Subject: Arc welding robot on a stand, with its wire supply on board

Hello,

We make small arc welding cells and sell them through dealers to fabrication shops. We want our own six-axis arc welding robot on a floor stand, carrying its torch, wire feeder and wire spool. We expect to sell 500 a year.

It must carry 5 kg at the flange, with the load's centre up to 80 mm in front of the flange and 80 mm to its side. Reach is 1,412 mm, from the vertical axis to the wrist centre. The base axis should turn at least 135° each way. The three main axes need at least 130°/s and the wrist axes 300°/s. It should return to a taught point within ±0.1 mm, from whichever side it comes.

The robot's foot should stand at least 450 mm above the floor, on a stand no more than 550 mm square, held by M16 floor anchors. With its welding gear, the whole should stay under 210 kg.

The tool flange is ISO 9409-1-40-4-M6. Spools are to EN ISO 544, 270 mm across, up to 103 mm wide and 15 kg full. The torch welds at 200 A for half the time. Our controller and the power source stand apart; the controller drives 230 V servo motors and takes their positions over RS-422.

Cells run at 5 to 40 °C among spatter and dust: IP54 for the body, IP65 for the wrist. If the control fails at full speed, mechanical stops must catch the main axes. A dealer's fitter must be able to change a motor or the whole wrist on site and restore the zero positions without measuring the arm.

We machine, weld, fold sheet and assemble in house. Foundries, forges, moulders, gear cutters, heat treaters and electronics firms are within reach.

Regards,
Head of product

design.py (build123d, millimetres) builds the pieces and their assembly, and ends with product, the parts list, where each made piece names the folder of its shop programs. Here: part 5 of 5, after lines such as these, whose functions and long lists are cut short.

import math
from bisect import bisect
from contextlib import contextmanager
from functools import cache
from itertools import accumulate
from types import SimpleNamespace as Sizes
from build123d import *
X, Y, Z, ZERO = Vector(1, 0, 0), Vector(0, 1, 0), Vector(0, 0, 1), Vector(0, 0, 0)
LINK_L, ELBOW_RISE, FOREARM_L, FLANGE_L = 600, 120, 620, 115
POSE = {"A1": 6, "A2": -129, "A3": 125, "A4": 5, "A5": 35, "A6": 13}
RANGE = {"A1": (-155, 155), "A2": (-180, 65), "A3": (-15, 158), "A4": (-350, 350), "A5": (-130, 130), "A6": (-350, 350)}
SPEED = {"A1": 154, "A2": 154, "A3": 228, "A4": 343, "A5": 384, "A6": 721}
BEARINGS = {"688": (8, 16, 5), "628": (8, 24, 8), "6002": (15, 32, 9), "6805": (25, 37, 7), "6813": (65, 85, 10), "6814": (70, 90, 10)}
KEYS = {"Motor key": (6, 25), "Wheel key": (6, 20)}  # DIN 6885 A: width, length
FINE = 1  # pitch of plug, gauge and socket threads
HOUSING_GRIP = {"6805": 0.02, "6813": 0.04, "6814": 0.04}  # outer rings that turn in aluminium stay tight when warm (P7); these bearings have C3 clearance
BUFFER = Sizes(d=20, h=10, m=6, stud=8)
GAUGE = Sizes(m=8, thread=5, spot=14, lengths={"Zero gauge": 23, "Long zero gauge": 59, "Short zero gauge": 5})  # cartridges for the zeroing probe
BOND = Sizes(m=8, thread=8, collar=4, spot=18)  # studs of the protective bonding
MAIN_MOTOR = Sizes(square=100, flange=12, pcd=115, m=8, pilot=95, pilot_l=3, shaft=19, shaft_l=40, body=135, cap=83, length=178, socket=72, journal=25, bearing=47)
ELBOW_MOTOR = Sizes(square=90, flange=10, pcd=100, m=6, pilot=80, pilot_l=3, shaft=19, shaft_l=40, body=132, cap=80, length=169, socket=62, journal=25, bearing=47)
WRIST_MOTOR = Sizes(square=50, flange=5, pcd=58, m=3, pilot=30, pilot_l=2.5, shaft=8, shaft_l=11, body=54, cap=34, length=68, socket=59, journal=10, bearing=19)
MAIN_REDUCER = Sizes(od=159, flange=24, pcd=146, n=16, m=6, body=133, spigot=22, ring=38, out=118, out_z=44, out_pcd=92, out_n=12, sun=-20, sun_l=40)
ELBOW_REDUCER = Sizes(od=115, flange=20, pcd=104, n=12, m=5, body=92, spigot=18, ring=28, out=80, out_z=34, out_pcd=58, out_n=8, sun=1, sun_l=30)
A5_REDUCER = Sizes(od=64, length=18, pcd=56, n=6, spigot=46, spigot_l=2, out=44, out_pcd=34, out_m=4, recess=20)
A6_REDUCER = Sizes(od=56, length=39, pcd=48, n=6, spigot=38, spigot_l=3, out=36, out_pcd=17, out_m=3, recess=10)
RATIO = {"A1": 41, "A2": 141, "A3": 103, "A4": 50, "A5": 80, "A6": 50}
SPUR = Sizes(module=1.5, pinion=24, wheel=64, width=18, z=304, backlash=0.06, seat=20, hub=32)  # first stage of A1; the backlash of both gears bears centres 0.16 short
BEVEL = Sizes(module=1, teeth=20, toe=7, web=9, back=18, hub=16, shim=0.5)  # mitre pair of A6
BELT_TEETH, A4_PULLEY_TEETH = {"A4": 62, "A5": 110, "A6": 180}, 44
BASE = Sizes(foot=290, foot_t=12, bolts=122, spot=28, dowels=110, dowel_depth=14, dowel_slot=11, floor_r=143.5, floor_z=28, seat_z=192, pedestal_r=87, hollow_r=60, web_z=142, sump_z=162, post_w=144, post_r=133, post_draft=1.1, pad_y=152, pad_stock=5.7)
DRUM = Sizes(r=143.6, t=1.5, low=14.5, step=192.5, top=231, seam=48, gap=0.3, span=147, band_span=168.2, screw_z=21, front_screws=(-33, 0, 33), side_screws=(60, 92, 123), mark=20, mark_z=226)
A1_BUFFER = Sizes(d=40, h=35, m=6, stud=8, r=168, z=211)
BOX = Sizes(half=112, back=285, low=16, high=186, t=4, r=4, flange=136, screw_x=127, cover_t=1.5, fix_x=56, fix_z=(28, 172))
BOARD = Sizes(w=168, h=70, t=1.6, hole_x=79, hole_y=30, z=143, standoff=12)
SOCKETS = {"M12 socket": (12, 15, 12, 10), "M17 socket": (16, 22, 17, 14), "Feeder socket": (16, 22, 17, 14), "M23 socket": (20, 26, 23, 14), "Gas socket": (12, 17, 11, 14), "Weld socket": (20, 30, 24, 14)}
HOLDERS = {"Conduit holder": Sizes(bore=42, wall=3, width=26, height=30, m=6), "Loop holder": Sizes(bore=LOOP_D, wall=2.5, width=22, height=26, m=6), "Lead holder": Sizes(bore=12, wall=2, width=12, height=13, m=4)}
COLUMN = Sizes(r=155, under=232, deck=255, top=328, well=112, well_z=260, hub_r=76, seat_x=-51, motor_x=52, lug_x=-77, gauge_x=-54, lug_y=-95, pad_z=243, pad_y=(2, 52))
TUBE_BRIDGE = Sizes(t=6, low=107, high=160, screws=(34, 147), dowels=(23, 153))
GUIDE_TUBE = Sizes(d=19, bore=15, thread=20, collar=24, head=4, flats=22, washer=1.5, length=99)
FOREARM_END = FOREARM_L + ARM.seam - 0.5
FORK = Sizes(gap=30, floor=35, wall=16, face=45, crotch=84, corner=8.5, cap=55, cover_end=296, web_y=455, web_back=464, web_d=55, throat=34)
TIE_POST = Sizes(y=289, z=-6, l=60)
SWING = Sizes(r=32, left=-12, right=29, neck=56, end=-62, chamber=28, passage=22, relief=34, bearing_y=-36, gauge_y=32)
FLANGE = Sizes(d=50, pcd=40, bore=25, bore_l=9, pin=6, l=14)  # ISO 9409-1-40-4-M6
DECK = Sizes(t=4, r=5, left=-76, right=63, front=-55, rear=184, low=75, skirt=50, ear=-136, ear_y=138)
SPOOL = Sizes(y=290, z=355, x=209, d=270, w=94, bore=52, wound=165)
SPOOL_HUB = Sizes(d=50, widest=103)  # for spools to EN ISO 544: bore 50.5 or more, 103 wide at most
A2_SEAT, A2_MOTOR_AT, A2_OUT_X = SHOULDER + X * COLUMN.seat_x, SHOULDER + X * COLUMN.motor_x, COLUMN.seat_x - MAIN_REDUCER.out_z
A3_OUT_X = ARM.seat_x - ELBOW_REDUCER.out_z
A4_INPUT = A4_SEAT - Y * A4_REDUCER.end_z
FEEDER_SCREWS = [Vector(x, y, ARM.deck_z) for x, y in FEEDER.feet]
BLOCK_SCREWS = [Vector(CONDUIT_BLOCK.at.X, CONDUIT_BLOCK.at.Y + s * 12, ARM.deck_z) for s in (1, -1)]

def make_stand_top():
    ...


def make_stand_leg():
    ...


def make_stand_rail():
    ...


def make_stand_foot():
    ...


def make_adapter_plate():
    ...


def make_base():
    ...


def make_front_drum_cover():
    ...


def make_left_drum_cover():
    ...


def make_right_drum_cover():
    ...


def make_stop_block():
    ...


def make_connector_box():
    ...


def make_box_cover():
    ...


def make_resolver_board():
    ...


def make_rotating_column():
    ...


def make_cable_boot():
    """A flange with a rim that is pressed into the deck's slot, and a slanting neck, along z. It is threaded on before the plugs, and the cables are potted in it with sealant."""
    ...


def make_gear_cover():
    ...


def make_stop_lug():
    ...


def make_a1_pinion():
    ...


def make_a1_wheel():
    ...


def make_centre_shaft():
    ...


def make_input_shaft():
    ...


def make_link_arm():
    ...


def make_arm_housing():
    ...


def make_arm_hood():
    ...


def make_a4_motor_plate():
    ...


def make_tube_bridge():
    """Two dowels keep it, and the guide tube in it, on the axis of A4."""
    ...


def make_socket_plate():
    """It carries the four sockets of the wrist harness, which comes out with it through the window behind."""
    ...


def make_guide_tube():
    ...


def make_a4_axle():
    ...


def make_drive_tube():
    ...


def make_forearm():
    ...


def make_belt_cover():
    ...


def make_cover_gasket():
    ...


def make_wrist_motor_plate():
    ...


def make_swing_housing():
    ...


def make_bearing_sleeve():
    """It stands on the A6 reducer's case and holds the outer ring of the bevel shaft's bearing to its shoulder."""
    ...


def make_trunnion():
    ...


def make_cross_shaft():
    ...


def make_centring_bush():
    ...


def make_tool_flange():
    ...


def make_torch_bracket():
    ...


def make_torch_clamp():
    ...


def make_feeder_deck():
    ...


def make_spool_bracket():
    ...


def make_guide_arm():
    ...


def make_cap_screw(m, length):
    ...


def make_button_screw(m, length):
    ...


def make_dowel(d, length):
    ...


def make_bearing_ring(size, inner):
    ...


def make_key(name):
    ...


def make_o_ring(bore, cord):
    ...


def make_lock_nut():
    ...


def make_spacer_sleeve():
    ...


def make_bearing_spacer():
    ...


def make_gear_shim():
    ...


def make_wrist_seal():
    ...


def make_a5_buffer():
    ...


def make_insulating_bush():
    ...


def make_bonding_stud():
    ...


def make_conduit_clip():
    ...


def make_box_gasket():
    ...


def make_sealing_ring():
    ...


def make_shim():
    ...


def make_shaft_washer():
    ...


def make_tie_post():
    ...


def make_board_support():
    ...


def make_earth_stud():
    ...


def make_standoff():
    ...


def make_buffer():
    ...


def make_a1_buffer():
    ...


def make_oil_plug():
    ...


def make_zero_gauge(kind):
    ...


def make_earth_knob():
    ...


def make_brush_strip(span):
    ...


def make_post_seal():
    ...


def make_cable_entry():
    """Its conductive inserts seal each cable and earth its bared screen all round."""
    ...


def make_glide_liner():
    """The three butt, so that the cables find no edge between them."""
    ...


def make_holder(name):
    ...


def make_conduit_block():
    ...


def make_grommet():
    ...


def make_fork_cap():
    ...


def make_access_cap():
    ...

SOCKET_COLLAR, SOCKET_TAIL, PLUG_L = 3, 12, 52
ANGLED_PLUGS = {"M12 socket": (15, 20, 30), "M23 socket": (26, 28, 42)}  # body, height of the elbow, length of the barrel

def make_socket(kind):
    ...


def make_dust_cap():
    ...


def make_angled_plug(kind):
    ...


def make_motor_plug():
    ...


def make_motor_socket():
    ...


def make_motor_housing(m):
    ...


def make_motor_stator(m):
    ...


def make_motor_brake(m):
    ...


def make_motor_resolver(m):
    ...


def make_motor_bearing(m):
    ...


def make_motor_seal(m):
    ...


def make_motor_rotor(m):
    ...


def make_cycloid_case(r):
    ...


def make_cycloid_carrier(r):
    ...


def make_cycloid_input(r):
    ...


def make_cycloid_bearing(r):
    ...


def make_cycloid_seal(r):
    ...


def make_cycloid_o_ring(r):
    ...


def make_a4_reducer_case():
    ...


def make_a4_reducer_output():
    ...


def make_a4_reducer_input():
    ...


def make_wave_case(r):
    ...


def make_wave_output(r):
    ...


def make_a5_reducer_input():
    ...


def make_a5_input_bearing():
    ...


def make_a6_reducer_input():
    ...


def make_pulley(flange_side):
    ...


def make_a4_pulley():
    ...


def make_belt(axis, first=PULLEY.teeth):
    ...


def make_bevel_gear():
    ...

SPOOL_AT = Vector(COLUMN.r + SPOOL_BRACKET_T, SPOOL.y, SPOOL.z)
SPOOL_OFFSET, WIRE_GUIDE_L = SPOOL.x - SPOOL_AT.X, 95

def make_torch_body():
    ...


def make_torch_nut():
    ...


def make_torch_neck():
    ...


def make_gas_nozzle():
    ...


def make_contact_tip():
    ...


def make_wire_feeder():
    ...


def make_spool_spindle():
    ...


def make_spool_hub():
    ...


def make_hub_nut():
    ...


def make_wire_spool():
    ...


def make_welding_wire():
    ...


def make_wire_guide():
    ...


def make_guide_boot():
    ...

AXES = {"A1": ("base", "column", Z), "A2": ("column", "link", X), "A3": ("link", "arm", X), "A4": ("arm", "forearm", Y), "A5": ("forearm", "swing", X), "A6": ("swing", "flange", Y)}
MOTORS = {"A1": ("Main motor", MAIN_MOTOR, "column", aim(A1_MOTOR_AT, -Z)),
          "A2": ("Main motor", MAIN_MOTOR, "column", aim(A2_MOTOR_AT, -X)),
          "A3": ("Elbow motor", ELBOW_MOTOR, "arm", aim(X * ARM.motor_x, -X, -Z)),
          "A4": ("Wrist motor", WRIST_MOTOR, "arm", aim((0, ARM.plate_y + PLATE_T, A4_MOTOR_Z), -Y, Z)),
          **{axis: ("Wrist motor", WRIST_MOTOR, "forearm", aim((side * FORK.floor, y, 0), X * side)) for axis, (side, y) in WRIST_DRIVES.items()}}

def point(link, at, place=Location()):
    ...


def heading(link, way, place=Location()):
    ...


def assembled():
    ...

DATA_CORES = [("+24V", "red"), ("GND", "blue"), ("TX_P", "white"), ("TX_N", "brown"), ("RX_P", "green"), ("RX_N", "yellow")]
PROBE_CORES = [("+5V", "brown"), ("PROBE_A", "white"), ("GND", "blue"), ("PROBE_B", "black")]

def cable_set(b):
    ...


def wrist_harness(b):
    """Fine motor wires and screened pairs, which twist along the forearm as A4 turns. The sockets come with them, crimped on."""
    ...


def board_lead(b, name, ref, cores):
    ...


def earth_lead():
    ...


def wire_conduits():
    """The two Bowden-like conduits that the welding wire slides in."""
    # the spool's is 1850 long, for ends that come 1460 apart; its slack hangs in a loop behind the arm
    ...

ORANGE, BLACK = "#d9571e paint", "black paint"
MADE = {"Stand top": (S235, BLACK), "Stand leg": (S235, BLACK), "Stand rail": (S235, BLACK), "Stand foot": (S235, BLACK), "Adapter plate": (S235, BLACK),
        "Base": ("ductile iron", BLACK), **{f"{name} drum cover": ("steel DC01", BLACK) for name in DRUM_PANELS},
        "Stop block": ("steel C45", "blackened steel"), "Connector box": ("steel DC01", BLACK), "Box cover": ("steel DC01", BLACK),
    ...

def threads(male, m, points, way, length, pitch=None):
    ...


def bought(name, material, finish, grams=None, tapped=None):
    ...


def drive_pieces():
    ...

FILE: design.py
def all_pieces(b):
    pieces = {name: {"folder": name.lower().replace(" ", "_"), "material": material, "finish": finish} for name, (material, finish) in MADE.items()} | drive_pieces()
    standards = {"Screw": "ISO4762", "Button screw": "ISO7380", "Dowel": "ISO2338"}
    pieces |= {name: {"bought": f"{standards[name.rpartition(' ')[0]]} {name.rpartition(' ')[2]}"} for name in b.places if name.rpartition(" ")[0] in standards}
    pieces |= {name: bought(f"{name} NBR 70", "rubber NBR", "black rubber") for name in b.places if name.startswith("O-ring")}
    pieces |= {f"Bearing {size} {ring} ring": bought("sealed ball bearing {}-2RS{}, {} x {} x {}".format(size, " C3" * (size in HOUSING_GRIP), *BEARINGS[size]), "bearing steel", "bright steel")
               for size in BEARINGS for ring in ("inner", "outer")}
    pieces |= {name: bought(f"parallel key DIN6885 A {w} x {w} x {length}, steel C45", "steel C45", "bright steel") for name, (w, length) in KEYS.items()}
    pieces |= {name: bought(f"cable clamp with hinged cap, bore {h.bore}", "PA6", "black plastic") for name, h in HOLDERS.items()}
    sockets = {"M12 socket": "circular panel socket M12, 12 pins", "M17 socket": "circular panel socket M17, 6 pins, coding 1", "M23 socket": "circular panel socket M23, 19 pins, 300 V",
               "Feeder socket": "circular panel socket M17, 6 pins, coding 2",  # it doesn't take the data cable's plug, nor the data socket the feeder's
               "Gas socket": "bulkhead push-in fitting for 6 mm hose", "Weld socket": "insulated bayonet panel plug for welding cable, size 35-50, 300 A"}
    nose = lambda male, kind: threads(male, SOCKETS[kind][2], [Z * SOCKET_COLLAR], Z, SOCKETS[kind][3], FINE) if kind in ANGLED_PLUGS else []
    pieces |= {kind: bought(name, "brass", "nickel", None, threads(True, SOCKETS[kind][0], [ZERO], -Z, SOCKET_TAIL, FINE) + nose(True, kind)) for kind, name in sockets.items()}
    torch, hub, guide = "air-cooled MIG robot torch 45 degrees, 200 A, with its cable assembly", "spool hub 50 with friction brake", "spool D270 with 1.2 mm aluminium welding wire, part used"
    pieces |= {"M12 angled plug": bought("angled circular plug M12, 12 pins", "zinc", "nickel", 25, nose(False, "M12 socket")),
               "M23 angled plug": bought("angled circular plug M23, 19 pins, 300 V", "zinc", "nickel", 110, nose(False, "M23 socket")),
               "Dust cap": bought("screw cap for an unused M12 socket", "PA6", "black plastic", None, nose(False, "M12 socket")),
               "Motor plug": bought("circular motor plug M17, 630 V", "zinc", "nickel", 55, threads(True, 17, [ZERO], -Z, 9, FINE)),
               "Motor socket": bought("heavy-duty bulkhead socket, size 10 B, crimp insert of 42 contacts and earth, 250 V 10 A", "aluminium", "grey paint", 190),
               "Buffer": bought("polyurethane stop buffer 20 x 10 with stud M6", "TPU", "#e4ded0 plastic", 8, threads(True, BUFFER.m, [ZERO], -Z, BUFFER.stud)),
               "A1 buffer": bought("polyurethane stop buffer 40 x 35 with steel strike plate and stud M6, 150 J", "TPU", "black plastic", 85, threads(True, A1_BUFFER.m, [ZERO], -Z, A1_BUFFER.stud)),
               "Oil plug": bought("taper screw plug DIN906 M10x1, steel, hexagon socket 5", "steel", "zinc steel", None, threads(True, 10, [ZERO], -Z, 8, FINE)),
               **{kind: bought(f"gauge cartridge M8x1, {length} long, with sprung pin and dust cap", "steel", "nickel", None, threads(True, GAUGE.m, [ZERO], -Z, GAUGE.thread, FINE)) for kind, length in GAUGE.lengths.items()},
               "Bonding stud": bought("earthing stud M8 with collar and nut", "steel", "zinc steel", None, threads(True, BOND.m, [ZERO], -Z, BOND.thread)),
               "Insulating bush": bought("insulating shoulder bush for M10, 14 x 3, flange 28 x 2", "PA6", "black plastic"), "Conduit clip": bought("hinged guide clip 42 with screw tail", "spring steel", BLACK),
               "A5 buffer": bought("polyurethane spring tube 25 x 10, 90 Shore A, cut to 60", "TPU", "black plastic"), "Wrist seal": bought("shaft seal 28 x 37 x 4", "rubber NBR", "black rubber"),
               "Bearing spacer": bought("ground spacer sleeve 8.1 x 10 x 10", "steel", "bright steel"), "Gear shim": bought("precision shim ring 8 x 10 x 0.5", "steel", "bright steel"),
               "Earth knob": bought("five-lobe clamping knob 48 with stud M10", "PA6", "black plastic", 50, threads(True, 10, [ZERO], -Z, 12)),
               "Standoff": bought("board spacer bolt M3, 12 high, thread inside and outside", "brass", "brass", None, threads(True, 3, [ZERO], -Z, BOX.t) + threads(False, 3, [Z * BOARD.standoff], -Z, 8)),
               "Board support": bought("self-adhesive board support, 12 high", "PA6", "white plastic"), "Glide liner": bought("polyamide glide bend 3 mm on 1 mm acrylic foam tape, hot-formed to radius 140, cut to length", "PA6", "black plastic"),
               "Earth stud": bought("earthing stud M4 with collar and nut", "brass", "brass", None, threads(True, 4, [ZERO], -Z, 4)),
               "Shim": bought("shim ring DIN988 15 x 21 x 1", "steel", "bright steel"), "Shaft washer": bought("shaft end washer 6.4 x 28 x 3", "steel", "zinc steel"),
               "Post seal": bought("self-adhesive EPDM foam strip 12 x 12, cut to length", "foam", "black rubber"),
               "Cable entry": bought("split EMC cable entry frame for cut-out 10 B, metallised, with conductive multi-hole inserts that clamp the screens, IP54", "PA6", "grey plastic", 110),
               **{name: bought("self-adhesive sealing brush strip 3 x 9", "felt", "black felt") for name in ("Brush strip", "Long brush strip")}, "Grommet": bought("split rubber grommet 15, bore 8", "rubber NBR", "black rubber"),
               "Fork cap": bought("rubber blanking cap for a 55 hole, 7 deep, with flange and pull tab", "rubber NBR", "black rubber"), "Sealing ring": bought("sealing washer DIN7603 A 20 x 24 x 1.5", "aluminium", "aluminium"),
               "Access cap": bought("rubber blanking cap for a 40 hole, 7 deep, with flange and pull tab", "rubber NBR", "black rubber"), "Lock nut": {"bought": "ISO4032 M10"},
               "Spacer sleeve": bought("spacer sleeve 8.2 x 11 x 18", "steel", "bright steel"), "Box gasket": bought("self-adhesive EPDM foam sheet 2.2 mm, cut to size", "foam", "black rubber"),
               "Conduit block": bought("tall end clamp for conduit 40, with two M6 inserts", "PA6", "black plastic", None, threads(False, 6, BLOCK_SCREWS, -Z, 16)),
               "Torch body": bought(torch, "phenolic laminate", "black plastic", 220), "Torch nut": bought(torch, "brass", "brass"), "Torch neck": bought(torch, "copper", "#20242c plastic"),
               "Contact tip": bought(torch, "copper", "copper"), "Gas nozzle": bought(torch, "copper", "nickel"),
               "Wire feeder": bought("four-roll robot wire feeder 24 V 70 W with gas valve", "PC-ABS", "#3c4048 plastic", 5200, threads(False, 6, [p + Z * DECK.t for p in FEEDER_SCREWS], Z, 16)),
               "Wire guide": bought("wire conduit coupling M10", "brass", "brass", None, threads(True, 10, [ZERO], -Z, 24) + threads(True, 12, [Z * 12], Z, 14, FINE)),
               "Guide boot": bought("kink guard M12x1 for wire conduit", "PA6", "black plastic", None, threads(False, 12, [Z * 12], Z, 15, FINE)),
               "Spool spindle": bought(hub, "aluminium", "black paint", None, threads(False, 12, [ZERO], Z, 22)), "Spool hub": bought(hub, "PA6", "black plastic", None, threads(True, 48, [Z * SPOOL.w], Z, SPOOL_HUB.widest + 12 - SPOOL.w, 3)),
               "Hub nut": bought("spool hub nut M48x3", "PA6", "black plastic", None, threads(False, 48, [ZERO], Z, 11, 3)),
               "Wire spool": bought(guide, "PS", "black plastic", 700), "Welding wire": bought(guide, "aluminium", "#5a4c50 paint", 1100)}
    pieces["Guide tube"]["threads"] = threads(True, GUIDE_TUBE.thread, [ZERO], Z, TUBE_BRIDGE.t + 1, FINE)
    pieces["Tube bridge"]["threads"] = threads(False, GUIDE_TUBE.thread, [Y * ELBOW_RISE], Z, TUBE_BRIDGE.t, FINE)
    pieces["Tie post"] = {"bought": f"ISO2338 6x{TIE_POST.l}"}
    return pieces


# ================================================================ Motion
def hinge(name, on, link, at, way, **words):
    return {"name": name, "type": "hinge", "on": on, "moves": words.pop("moves", name), "at": point(link, at), "axis": heading(link, way), **words}


def joints():
    centres = {"A1": Z * BASE.seat_z, "A2": X * A2_OUT_X, "A3": X * A3_OUT_X, "A4": Y * FOREARM_END, "A5": ZERO, "A6": Y * FLANGE.l}
    axes = [hinge(axis, on, link, centres[axis], way, moves=link, range=[limit - POSE[axis] for limit in RANGE[axis]]) for axis, (on, link, way) in AXES.items()]
    rotors = [hinge(f"{axis} rotor", link, link, place.position, X if axis == "A6" else AXES[axis][2]) for axis, (_, _, link, place) in MOTORS.items()]
    # The A6 cross shaft runs in the forearm's trunnion. It is counted from the swing housing, about the same axis, as the bevel pair sees it
    return axes + rotors + [hinge("A1 input", "column", "column", Z * COLUMN.top, Z), hinge("A4 input", "arm", "arm", A4_INPUT, Y), hinge("A5 input", "forearm", "forearm", X * -FORK.gap, X),
                            hinge("A6 cross shaft", "swing", "swing", X * BEVEL.back, X), hinge("A6 input", "swing", "swing", Y * SWING.bearing_y, Y),
                            hinge("spool", "column", "column", SPOOL_AT + X * SPOOL_OFFSET, X, holds_by=["Spool spindle-1", "Spool hub-1"])]


def couples(b):
    inputs = {"A1": "A1 input", "A2": "A2 rotor", "A3": "A3 rotor", "A4": "A4 input", "A5": "A5 input", "A6": "A6 input"}
    ratios = {"A1": RATIO["A1"] - 1, "A2": RATIO["A2"], "A3": -RATIO["A3"], "A4": -RATIO["A4"], "A5": RATIO["A5"] + 1, "A6": -RATIO["A6"]}  # as the link that carries the motor sees them
    reducers = [{"follows": inputs[axis], "drive": axis, "ratio": ratios[axis], "between": b.tag[f"{axis} reducer"], "unit": True} for axis in AXES]
    gears = [{"follows": "A1 rotor", "drive": "A1 input", "ratio": -SPUR.wheel / SPUR.pinion, "between": ["A1 pinion-1", "A1 wheel-1"]},
             {"follows": "A6 cross shaft", "drive": "A6 input", "ratio": 1, "between": [b.tag["bevel pinion"], b.tag["bevel wheel"]]}]
    belts = [{"follows": f"{axis} rotor", "drive": driven, "between": [b.tag[f"{axis} driver"], b.tag[f"{axis} driven"]], "belt": f"{axis} belt-1"}
             for axis, driven in (("A4", "A4 input"), ("A5", "A5 input"), ("A6", "A6 cross shaft"))]
    return reducers + gears + belts


def drives(b):
    """Rated and peak torque are the lesser of the reducer's rating and of what the motor gives through its gearing, at 80% (cycloidal) or 70% (strain wave)."""
    torques = {"A1": (410, 1020), "A2": (410, 1020), "A3": (173, 346), "A4": (20, 56), "A5": (15, 29), "A6": (7, 23)}
    return [{"joint": axis, "by": b.tag[f"{axis} drive"], "rated": rated, "peak": peak, "speed": SPEED[axis], "brake": True, **({"with": "A5"} if axis == "A6" else {})} for axis, (rated, peak) in torques.items()]


# The torch comes down to a seam on the table, welds it from left to right, lifts, swings to the cleaning station and returns: A1 to A6 and seconds
WELD_JOB = [((-12, -62, 98, 20, 20, -20), 1.6), ((0, -65, 103, 0, 12, 0), 1.1), ((12, -62, 98, -20, 20, 20), 1.1), ((20, -95, 105, -40, 50, 60), 0.7), ((110, -85, 60, 90, -60, 150), 1.2),
            ((-50, -110, 110, -30, 75, -40), 1.5), (tuple(POSE.values()), 0.8)]


if __name__ == "__main__":
    bench = assembled()
    copies = bench.copies
    assembly = Compound(children=[
        *copies("Stand foot", make_stand_foot()),  # Stand foot
        *copies("Stand leg", make_stand_leg()),  # Stand leg
        *copies("Stand rail", make_stand_rail()),  # Stand rail
        *copies("Stand top", make_stand_top()),  # Stand top
        *copies("Adapter plate", make_adapter_plate()),  # Adapter plate
        *copies("Dowel 10x30", make_dowel(10, 30)),  # Dowel 10x30
        *copies("Base", make_base()),  # Base
        *copies("Oil plug", make_oil_plug()),  # Oil plug
        *copies("Loop holder", make_holder("Loop holder")),  # Loop holder
        *copies("A1 reducer input", make_cycloid_input(MAIN_REDUCER)),  # A1 reducer input
        *copies("A1 reducer carrier", make_cycloid_carrier(MAIN_REDUCER)),  # A1 reducer carrier
        *copies("A1 reducer case", make_cycloid_case(MAIN_REDUCER)),  # A1 reducer case
        *copies("A1 reducer bearing", make_cycloid_bearing(MAIN_REDUCER)),  # A1 reducer bearing
        *copies("A1 reducer seal", make_cycloid_seal(MAIN_REDUCER)),  # A1 reducer seal
        *copies("A1 reducer O-ring", make_cycloid_o_ring(MAIN_REDUCER)),  # A1 reducer O-ring
        *copies("Stop block", make_stop_block()),  # Stop block
        *copies("A1 buffer", make_a1_buffer()),  # A1 buffer
        *copies("Post seal", make_post_seal()),  # Post seal
        *copies("Connector box", make_connector_box()),  # Connector box
        *copies("Cable entry", make_cable_entry()),  # Cable entry
        *copies("Standoff", make_standoff()),  # Standoff
        *copies("Board support", make_board_support()),  # Board support
        *copies("Earth stud", make_earth_stud()),  # Earth stud
        *copies("Resolver board", make_resolver_board()),  # Resolver board
        *copies("Motor socket", make_motor_socket()),  # Motor socket
        *copies("M17 socket", make_socket("M17 socket")),  # M17 socket
        *copies("Feeder socket", make_socket("Feeder socket")),  # Feeder socket
        *copies("M12 socket", make_socket("M12 socket")),  # M12 socket
        *copies("Dust cap", make_dust_cap()),  # Dust cap
        *copies("Gas socket", make_socket("Gas socket")),  # Gas socket
        *copies("Weld socket", make_socket("Weld socket")),  # Weld socket
        *copies("Rotating column", make_rotating_column()),  # Rotating column
        *copies("O-ring 106x2", make_o_ring(106, 2)),  # O-ring 106x2
        *copies("Centre shaft", make_centre_shaft()),  # Centre shaft
        *copies("Wheel key", make_key("Wheel key")),  # Wheel key
        *copies("A1 wheel", make_a1_wheel()),  # A1 wheel
        *copies("Shim", make_shim()),  # Shim
        *copies("Bearing 6002 inner ring", make_bearing_ring("6002", True)),  # Bearing 6002 inner ring
        *copies("Bearing 6002 outer ring", make_bearing_ring("6002", False)),  # Bearing 6002 outer ring
        *copies("Dowel 6x20", make_dowel(6, 20)),  # Dowel 6x20
        *copies("Gear cover", make_gear_cover()),  # Gear cover
        *copies("Cable boot", make_cable_boot()),  # Cable boot
        *copies("O-ring 95x1.5", make_o_ring(95, 1.5)),  # O-ring 95x1.5
        *copies("Main motor housing", make_motor_housing(MAIN_MOTOR)),  # Main motor housing
        *copies("Main motor stator", make_motor_stator(MAIN_MOTOR)),  # Main motor stator
        *copies("Main motor brake", make_motor_brake(MAIN_MOTOR)),  # Main motor brake
        *copies("Main motor resolver", make_motor_resolver(MAIN_MOTOR)),  # Main motor resolver
        *copies("Main motor bearing", make_motor_bearing(MAIN_MOTOR)),  # Main motor bearing
        *copies("Main motor seal", make_motor_seal(MAIN_MOTOR)),  # Main motor seal
        *copies("Main motor rotor", make_motor_rotor(MAIN_MOTOR)),  # Main motor rotor
        *copies("Motor key", make_key("Motor key")),  # Motor key
        *copies("A1 pinion", make_a1_pinion()),  # A1 pinion
        *copies("Shaft washer", make_shaft_washer()),  # Shaft washer
        *copies("Motor plug", make_motor_plug()),  # Motor plug
        *copies("Conduit holder", make_holder("Conduit holder")),  # Conduit holder
        *copies("Zero gauge", make_zero_gauge("Zero gauge")),  # Zero gauge
        *copies("Long zero gauge", make_zero_gauge("Long zero gauge")),  # Long zero gauge
        *copies("Short zero gauge", make_zero_gauge("Short zero gauge")),  # Short zero gauge
        *copies("Bonding stud", make_bonding_stud()),  # Bonding stud
        *copies("Conduit clip", make_conduit_clip()),  # Conduit clip

        *copies("A2 reducer input", make_cycloid_input(MAIN_REDUCER)),  # A2 reducer input
        *copies("A2 reducer carrier", make_cycloid_carrier(MAIN_REDUCER)),  # A2 reducer carrier
        *copies("A2 reducer case", make_cycloid_case(MAIN_REDUCER)),  # A2 reducer case
        *copies("A2 reducer bearing", make_cycloid_bearing(MAIN_REDUCER)),  # A2 reducer bearing
        *copies("A2 reducer seal", make_cycloid_seal(MAIN_REDUCER)),  # A2 reducer seal
        *copies("A2 reducer O-ring", make_cycloid_o_ring(MAIN_REDUCER)),  # A2 reducer O-ring
        *copies("Input shaft", make_input_shaft()),  # Input shaft
        *copies("Link arm", make_link_arm()),  # Link arm
        *copies("O-ring 38x2", make_o_ring(38, 2)),  # O-ring 38x2
        *copies("Buffer", make_buffer()),  # Buffer
        *copies("Arm housing", make_arm_housing()),  # Arm housing
        *copies("A3 reducer input", make_cycloid_input(ELBOW_REDUCER)),  # A3 reducer input
        *copies("A3 reducer carrier", make_cycloid_carrier(ELBOW_REDUCER)),  # A3 reducer carrier
        *copies("A3 reducer case", make_cycloid_case(ELBOW_REDUCER)),  # A3 reducer case
        *copies("A3 reducer bearing", make_cycloid_bearing(ELBOW_REDUCER)),  # A3 reducer bearing
        *copies("A3 reducer seal", make_cycloid_seal(ELBOW_REDUCER)),  # A3 reducer seal
        *copies("A3 reducer O-ring", make_cycloid_o_ring(ELBOW_REDUCER)),  # A3 reducer O-ring
        *copies("O-ring 80x1.5", make_o_ring(80, 1.5)),  # O-ring 80x1.5
        *copies("Elbow motor housing", make_motor_housing(ELBOW_MOTOR)),  # Elbow motor housing
        *copies("Elbow motor stator", make_motor_stator(ELBOW_MOTOR)),  # Elbow motor stator
        *copies("Elbow motor brake", make_motor_brake(ELBOW_MOTOR)),  # Elbow motor brake
        *copies("Elbow motor resolver", make_motor_resolver(ELBOW_MOTOR)),  # Elbow motor resolver
        *copies("Elbow motor bearing", make_motor_bearing(ELBOW_MOTOR)),  # Elbow motor bearing
        *copies("Elbow motor seal", make_motor_seal(ELBOW_MOTOR)),  # Elbow motor seal
        *copies("Elbow motor rotor", make_motor_rotor(ELBOW_MOTOR)),  # Elbow motor rotor
        *copies("Lead holder", make_holder("Lead holder")),  # Lead holder
        *copies("A4 reducer input", make_a4_reducer_input()),  # A4 reducer input
        *copies("A4 reducer output", make_a4_reducer_output()),  # A4 reducer output
        *copies("A4 reducer case", make_a4_reducer_case()),  # A4 reducer case
        *copies("Drive tube", make_drive_tube()),  # Drive tube
        *copies("A4 axle", make_a4_axle()),  # A4 axle
        *copies("Bearing 6813 inner ring", make_bearing_ring("6813", True)),  # Bearing 6813 inner ring
        *copies("Bearing 6813 outer ring", make_bearing_ring("6813", False)),  # Bearing 6813 outer ring
        *copies("Bearing 6814 inner ring", make_bearing_ring("6814", True)),  # Bearing 6814 inner ring
        *copies("Bearing 6814 outer ring", make_bearing_ring("6814", False)),  # Bearing 6814 outer ring
        *copies("A4 pulley", make_a4_pulley()),  # A4 pulley
        *copies("A4 motor plate", make_a4_motor_plate()),  # A4 motor plate
        *copies("Wrist motor housing", make_motor_housing(WRIST_MOTOR)),  # Wrist motor housing
        *copies("Wrist motor stator", make_motor_stator(WRIST_MOTOR)),  # Wrist motor stator
        *copies("Wrist motor brake", make_motor_brake(WRIST_MOTOR)),  # Wrist motor brake
        *copies("Wrist motor resolver", make_motor_resolver(WRIST_MOTOR)),  # Wrist motor resolver
        *copies("Wrist motor bearing", make_motor_bearing(WRIST_MOTOR)),  # Wrist motor bearing
        *copies("Wrist motor rotor", make_motor_rotor(WRIST_MOTOR)),  # Wrist motor rotor
        *copies("Pulley", make_pulley(-1)),  # Pulley
        *copies("Driven pulley", make_pulley(1)),  # Driven pulley
        *copies("A4 belt", make_belt("A4", A4_PULLEY_TEETH)),  # A4 belt
        *copies("Tube bridge", make_tube_bridge()),  # Tube bridge
        *copies("Sealing ring", make_sealing_ring()),  # Sealing ring
        *copies("Guide tube", make_guide_tube()),  # Guide tube
        *copies("Grommet", make_grommet()),  # Grommet
        *copies("Socket plate", make_socket_plate()),  # Socket plate
        *copies("M23 socket", make_socket("M23 socket")),  # M23 socket
        *copies("M23 angled plug", make_angled_plug("M23 socket")),  # M23 angled plug
        *copies("M12 angled plug", make_angled_plug("M12 socket")),  # M12 angled plug
        *copies("Forearm", make_forearm()),  # Forearm
        *copies("Fork cap", make_fork_cap()),  # Fork cap
        *copies("Access cap", make_access_cap()),  # Access cap
        *copies("A5 buffer", make_a5_buffer()),  # A5 buffer
        *copies("Dowel 10x70", make_dowel(10, 70)),  # Dowel 10x70
        *copies("Dowel 3x10", make_dowel(3, 10)),  # Dowel 3x10
        *copies("Swing housing", make_swing_housing()),  # Swing housing
        *copies("A6 reducer input", make_a6_reducer_input()),  # A6 reducer input
        *copies("A6 reducer output", make_wave_output(A6_REDUCER)),  # A6 reducer output
        *copies("A6 reducer case", make_wave_case(A6_REDUCER)),  # A6 reducer case
        *copies("Bearing sleeve", make_bearing_sleeve()),  # Bearing sleeve
        *copies("Bearing 628 inner ring", make_bearing_ring("628", True)),  # Bearing 628 inner ring
        *copies("Bearing 628 outer ring", make_bearing_ring("628", False)),  # Bearing 628 outer ring
        *copies("Spacer sleeve", make_spacer_sleeve()),  # Spacer sleeve
        *copies("Gear shim", make_gear_shim()),  # Gear shim
        *copies("Bevel gear", make_bevel_gear()),  # Bevel gear
        *copies("A5 reducer input", make_a5_reducer_input()),  # A5 reducer input
        *copies("A5 reducer output", make_wave_output(A5_REDUCER)),  # A5 reducer output
        *copies("A5 reducer case", make_wave_case(A5_REDUCER)),  # A5 reducer case
        *copies("A5 reducer bearing", make_a5_input_bearing()),  # A5 reducer bearing
        *copies("Bearing 6805 inner ring", make_bearing_ring("6805", True)),  # Bearing 6805 inner ring
        *copies("Bearing 6805 outer ring", make_bearing_ring("6805", False)),  # Bearing 6805 outer ring
        *copies("Wrist seal", make_wrist_seal()),  # Wrist seal
        *copies("Centring bush", make_centring_bush()),  # Centring bush
        *copies("Cross shaft", make_cross_shaft()),  # Cross shaft
        *copies("Bearing 688 inner ring", make_bearing_ring("688", True)),  # Bearing 688 inner ring
        *copies("Bearing 688 outer ring", make_bearing_ring("688", False)),  # Bearing 688 outer ring
        *copies("Bearing spacer", make_bearing_spacer()),  # Bearing spacer
        *copies("Trunnion", make_trunnion()),  # Trunnion
        *copies("Tie post", make_tie_post()),  # Tie post
        *copies("Wrist motor plate", make_wrist_motor_plate()),  # Wrist motor plate
        *copies("A5 belt", make_belt("A5")),  # A5 belt
        *copies("A6 belt", make_belt("A6")),  # A6 belt
        *copies("Tool flange", make_tool_flange()),  # Tool flange
        *copies("Dowel 6x16", make_dowel(6, 16)),  # Dowel 6x16
        *copies("Torch bracket", make_torch_bracket()),  # Torch bracket
        *copies("Torch clamp", make_torch_clamp()),  # Torch clamp
        *copies("Torch body", make_torch_body()),  # Torch body
        *copies("Torch nut", make_torch_nut()),  # Torch nut
        *copies("Torch neck", make_torch_neck()),  # Torch neck
        *copies("Contact tip", make_contact_tip()),  # Contact tip
        *copies("Gas nozzle", make_gas_nozzle()),  # Gas nozzle
        *copies("Feeder deck", make_feeder_deck()),  # Feeder deck
        *copies("Conduit block", make_conduit_block()),  # Conduit block
        *copies("Wire feeder", make_wire_feeder()),  # Wire feeder
        *copies("Spool bracket", make_spool_bracket()),  # Spool bracket
        *copies("Guide arm", make_guide_arm()),  # Guide arm
        *copies("Insulating bush", make_insulating_bush()),  # Insulating bush
        *copies("Wire guide", make_wire_guide()),  # Wire guide
        *copies("Lock nut", make_lock_nut()),  # Lock nut
        *copies("Guide boot", make_guide_boot()),  # Guide boot
        *copies("Spool spindle", make_spool_spindle()),  # Spool spindle
        *copies("Spool hub", make_spool_hub()),  # Spool hub
        *copies("Wire spool", make_wire_spool()),  # Wire spool
        *copies("Welding wire", make_welding_wire()),  # Welding wire
        *copies("Hub nut", make_hub_nut()),  # Hub nut
        *copies("Cover gasket", make_cover_gasket()),  # Cover gasket
        *copies("Belt cover", make_belt_cover()),  # Belt cover
        *copies("Arm hood", make_arm_hood()),  # Arm hood
        *copies("Box cover", make_box_cover()),  # Box cover
        *copies("Box gasket", make_box_gasket()),  # Box gasket
        *copies("Front drum cover", make_front_drum_cover()),  # Front drum cover
        *copies("Glide liner", make_glide_liner()),  # Glide liner
        *copies("Brush strip", make_brush_strip(2 * DRUM.seam)),  # Brush strip
        *copies("Long brush strip", make_brush_strip(DRUM.band_span - DRUM.seam - DRUM.gap)),  # Long brush strip
        *copies("Left drum cover", make_left_drum_cover()),  # Left drum cover
        *copies("Right drum cover", make_right_drum_cover()),  # Right drum cover
        *copies("Earth knob", make_earth_knob()),  # Earth knob
        *copies("Stop lug", make_stop_lug()),  # Stop lug
        *copies("Screw M12x30", make_cap_screw(12, 30)),  # Screw M12x30
        *copies("Screw M16x30", make_cap_screw(16, 30)),  # Screw M16x30
        *copies("Screw M6x12", make_cap_screw(6, 12)),  # Screw M6x12
        *copies("Screw M6x35", make_cap_screw(6, 35)),  # Screw M6x35
        *copies("Screw M3x8", make_cap_screw(3, 8)),  # Screw M3x8
        *copies("Screw M4x8", make_cap_screw(4, 8)),  # Screw M4x8
        *copies("Screw M8x35", make_cap_screw(8, 35)),  # Screw M8x35
        *copies("Screw M6x16", make_cap_screw(6, 16)),  # Screw M6x16
        *copies("Screw M8x25", make_cap_screw(8, 25)),  # Screw M8x25
        *copies("Screw M6x80", make_cap_screw(6, 80)),  # Screw M6x80
        *copies("Screw M5x30", make_cap_screw(5, 30)),  # Screw M5x30
        *copies("Screw M6x20", make_cap_screw(6, 20)),  # Screw M6x20
        *copies("Screw M4x12", make_cap_screw(4, 12)),  # Screw M4x12
        *copies("Screw M3x30", make_cap_screw(3, 30)),  # Screw M3x30
        *copies("Button screw M3x8", make_button_screw(3, 8)),  # Button screw M3x8
        *copies("Screw M4x16", make_cap_screw(4, 16)),  # Screw M4x16
        *copies("Screw M3x40", make_cap_screw(3, 40)),  # Screw M3x40
        *copies("Screw M3x20", make_cap_screw(3, 20)),  # Screw M3x20
        *copies("Screw M4x10", make_cap_screw(4, 10)),  # Screw M4x10
        *copies("Screw M3x10", make_cap_screw(3, 10)),  # Screw M3x10
        *copies("Screw M6x25", make_cap_screw(6, 25)),  # Screw M6x25
        *copies("Screw M4x25", make_cap_screw(4, 25)),  # Screw M4x25
        *copies("Screw M10x25", make_cap_screw(10, 25)),  # Screw M10x25
        *copies("Screw M12x25", make_cap_screw(12, 25)),  # Screw M12x25
        *copies("Button screw M4x10", make_button_screw(4, 10)),  # Button screw M4x10
        *copies("Screw M4x20", make_cap_screw(4, 20)),  # Screw M4x20
        *copies("Button screw M4x6", make_button_screw(4, 6)),  # Button screw M4x6
        *copies("Button screw M6x10", make_button_screw(6, 10)),  # Button screw M6x10
        *copies("Screw M8x80", make_cap_screw(8, 80)),  # Screw M8x80
    ])

    product = {
        "name": "Six-axis arc welding robot, 5 kg, 1412 mm",
        "yearly": 500,
        "pieces": all_pieces(bench),
        "bodies": bench.bodies,
        "joins": bench.joins,
        "joints": joints(),
        "couples": couples(bench),
        "drives": drives(bench),
        "tools": [{"on": "Tool flange-1", "at": point("flange", ZERO), "payload_kg": 5}],
        "harnesses": [earth_lead(), cable_set(bench), wrist_harness(bench), board_lead(bench, "data", "J7", DATA_CORES), board_lead(bench, "probe", "J8", PROBE_CORES)],
        "cables": wire_conduits(),
        "order": bench.order,
        "show": [{"move": {axis: angle - POSE[axis] for axis, angle in zip(AXES, angles)}, "seconds": seconds} for angles, seconds in WELD_JOB],
        "stands": False,
        "mounted": bench.tag["feet"],  # on four M16 floor anchors, which belong to the site
        # 127 kg for the robot, and an estimate of 46 kg for stand and adapter plate and 12 kg for the welding gear
        "spec": {"grams": 185000, "mates": [["Tool flange-1", "PCD 40"]]},
    }
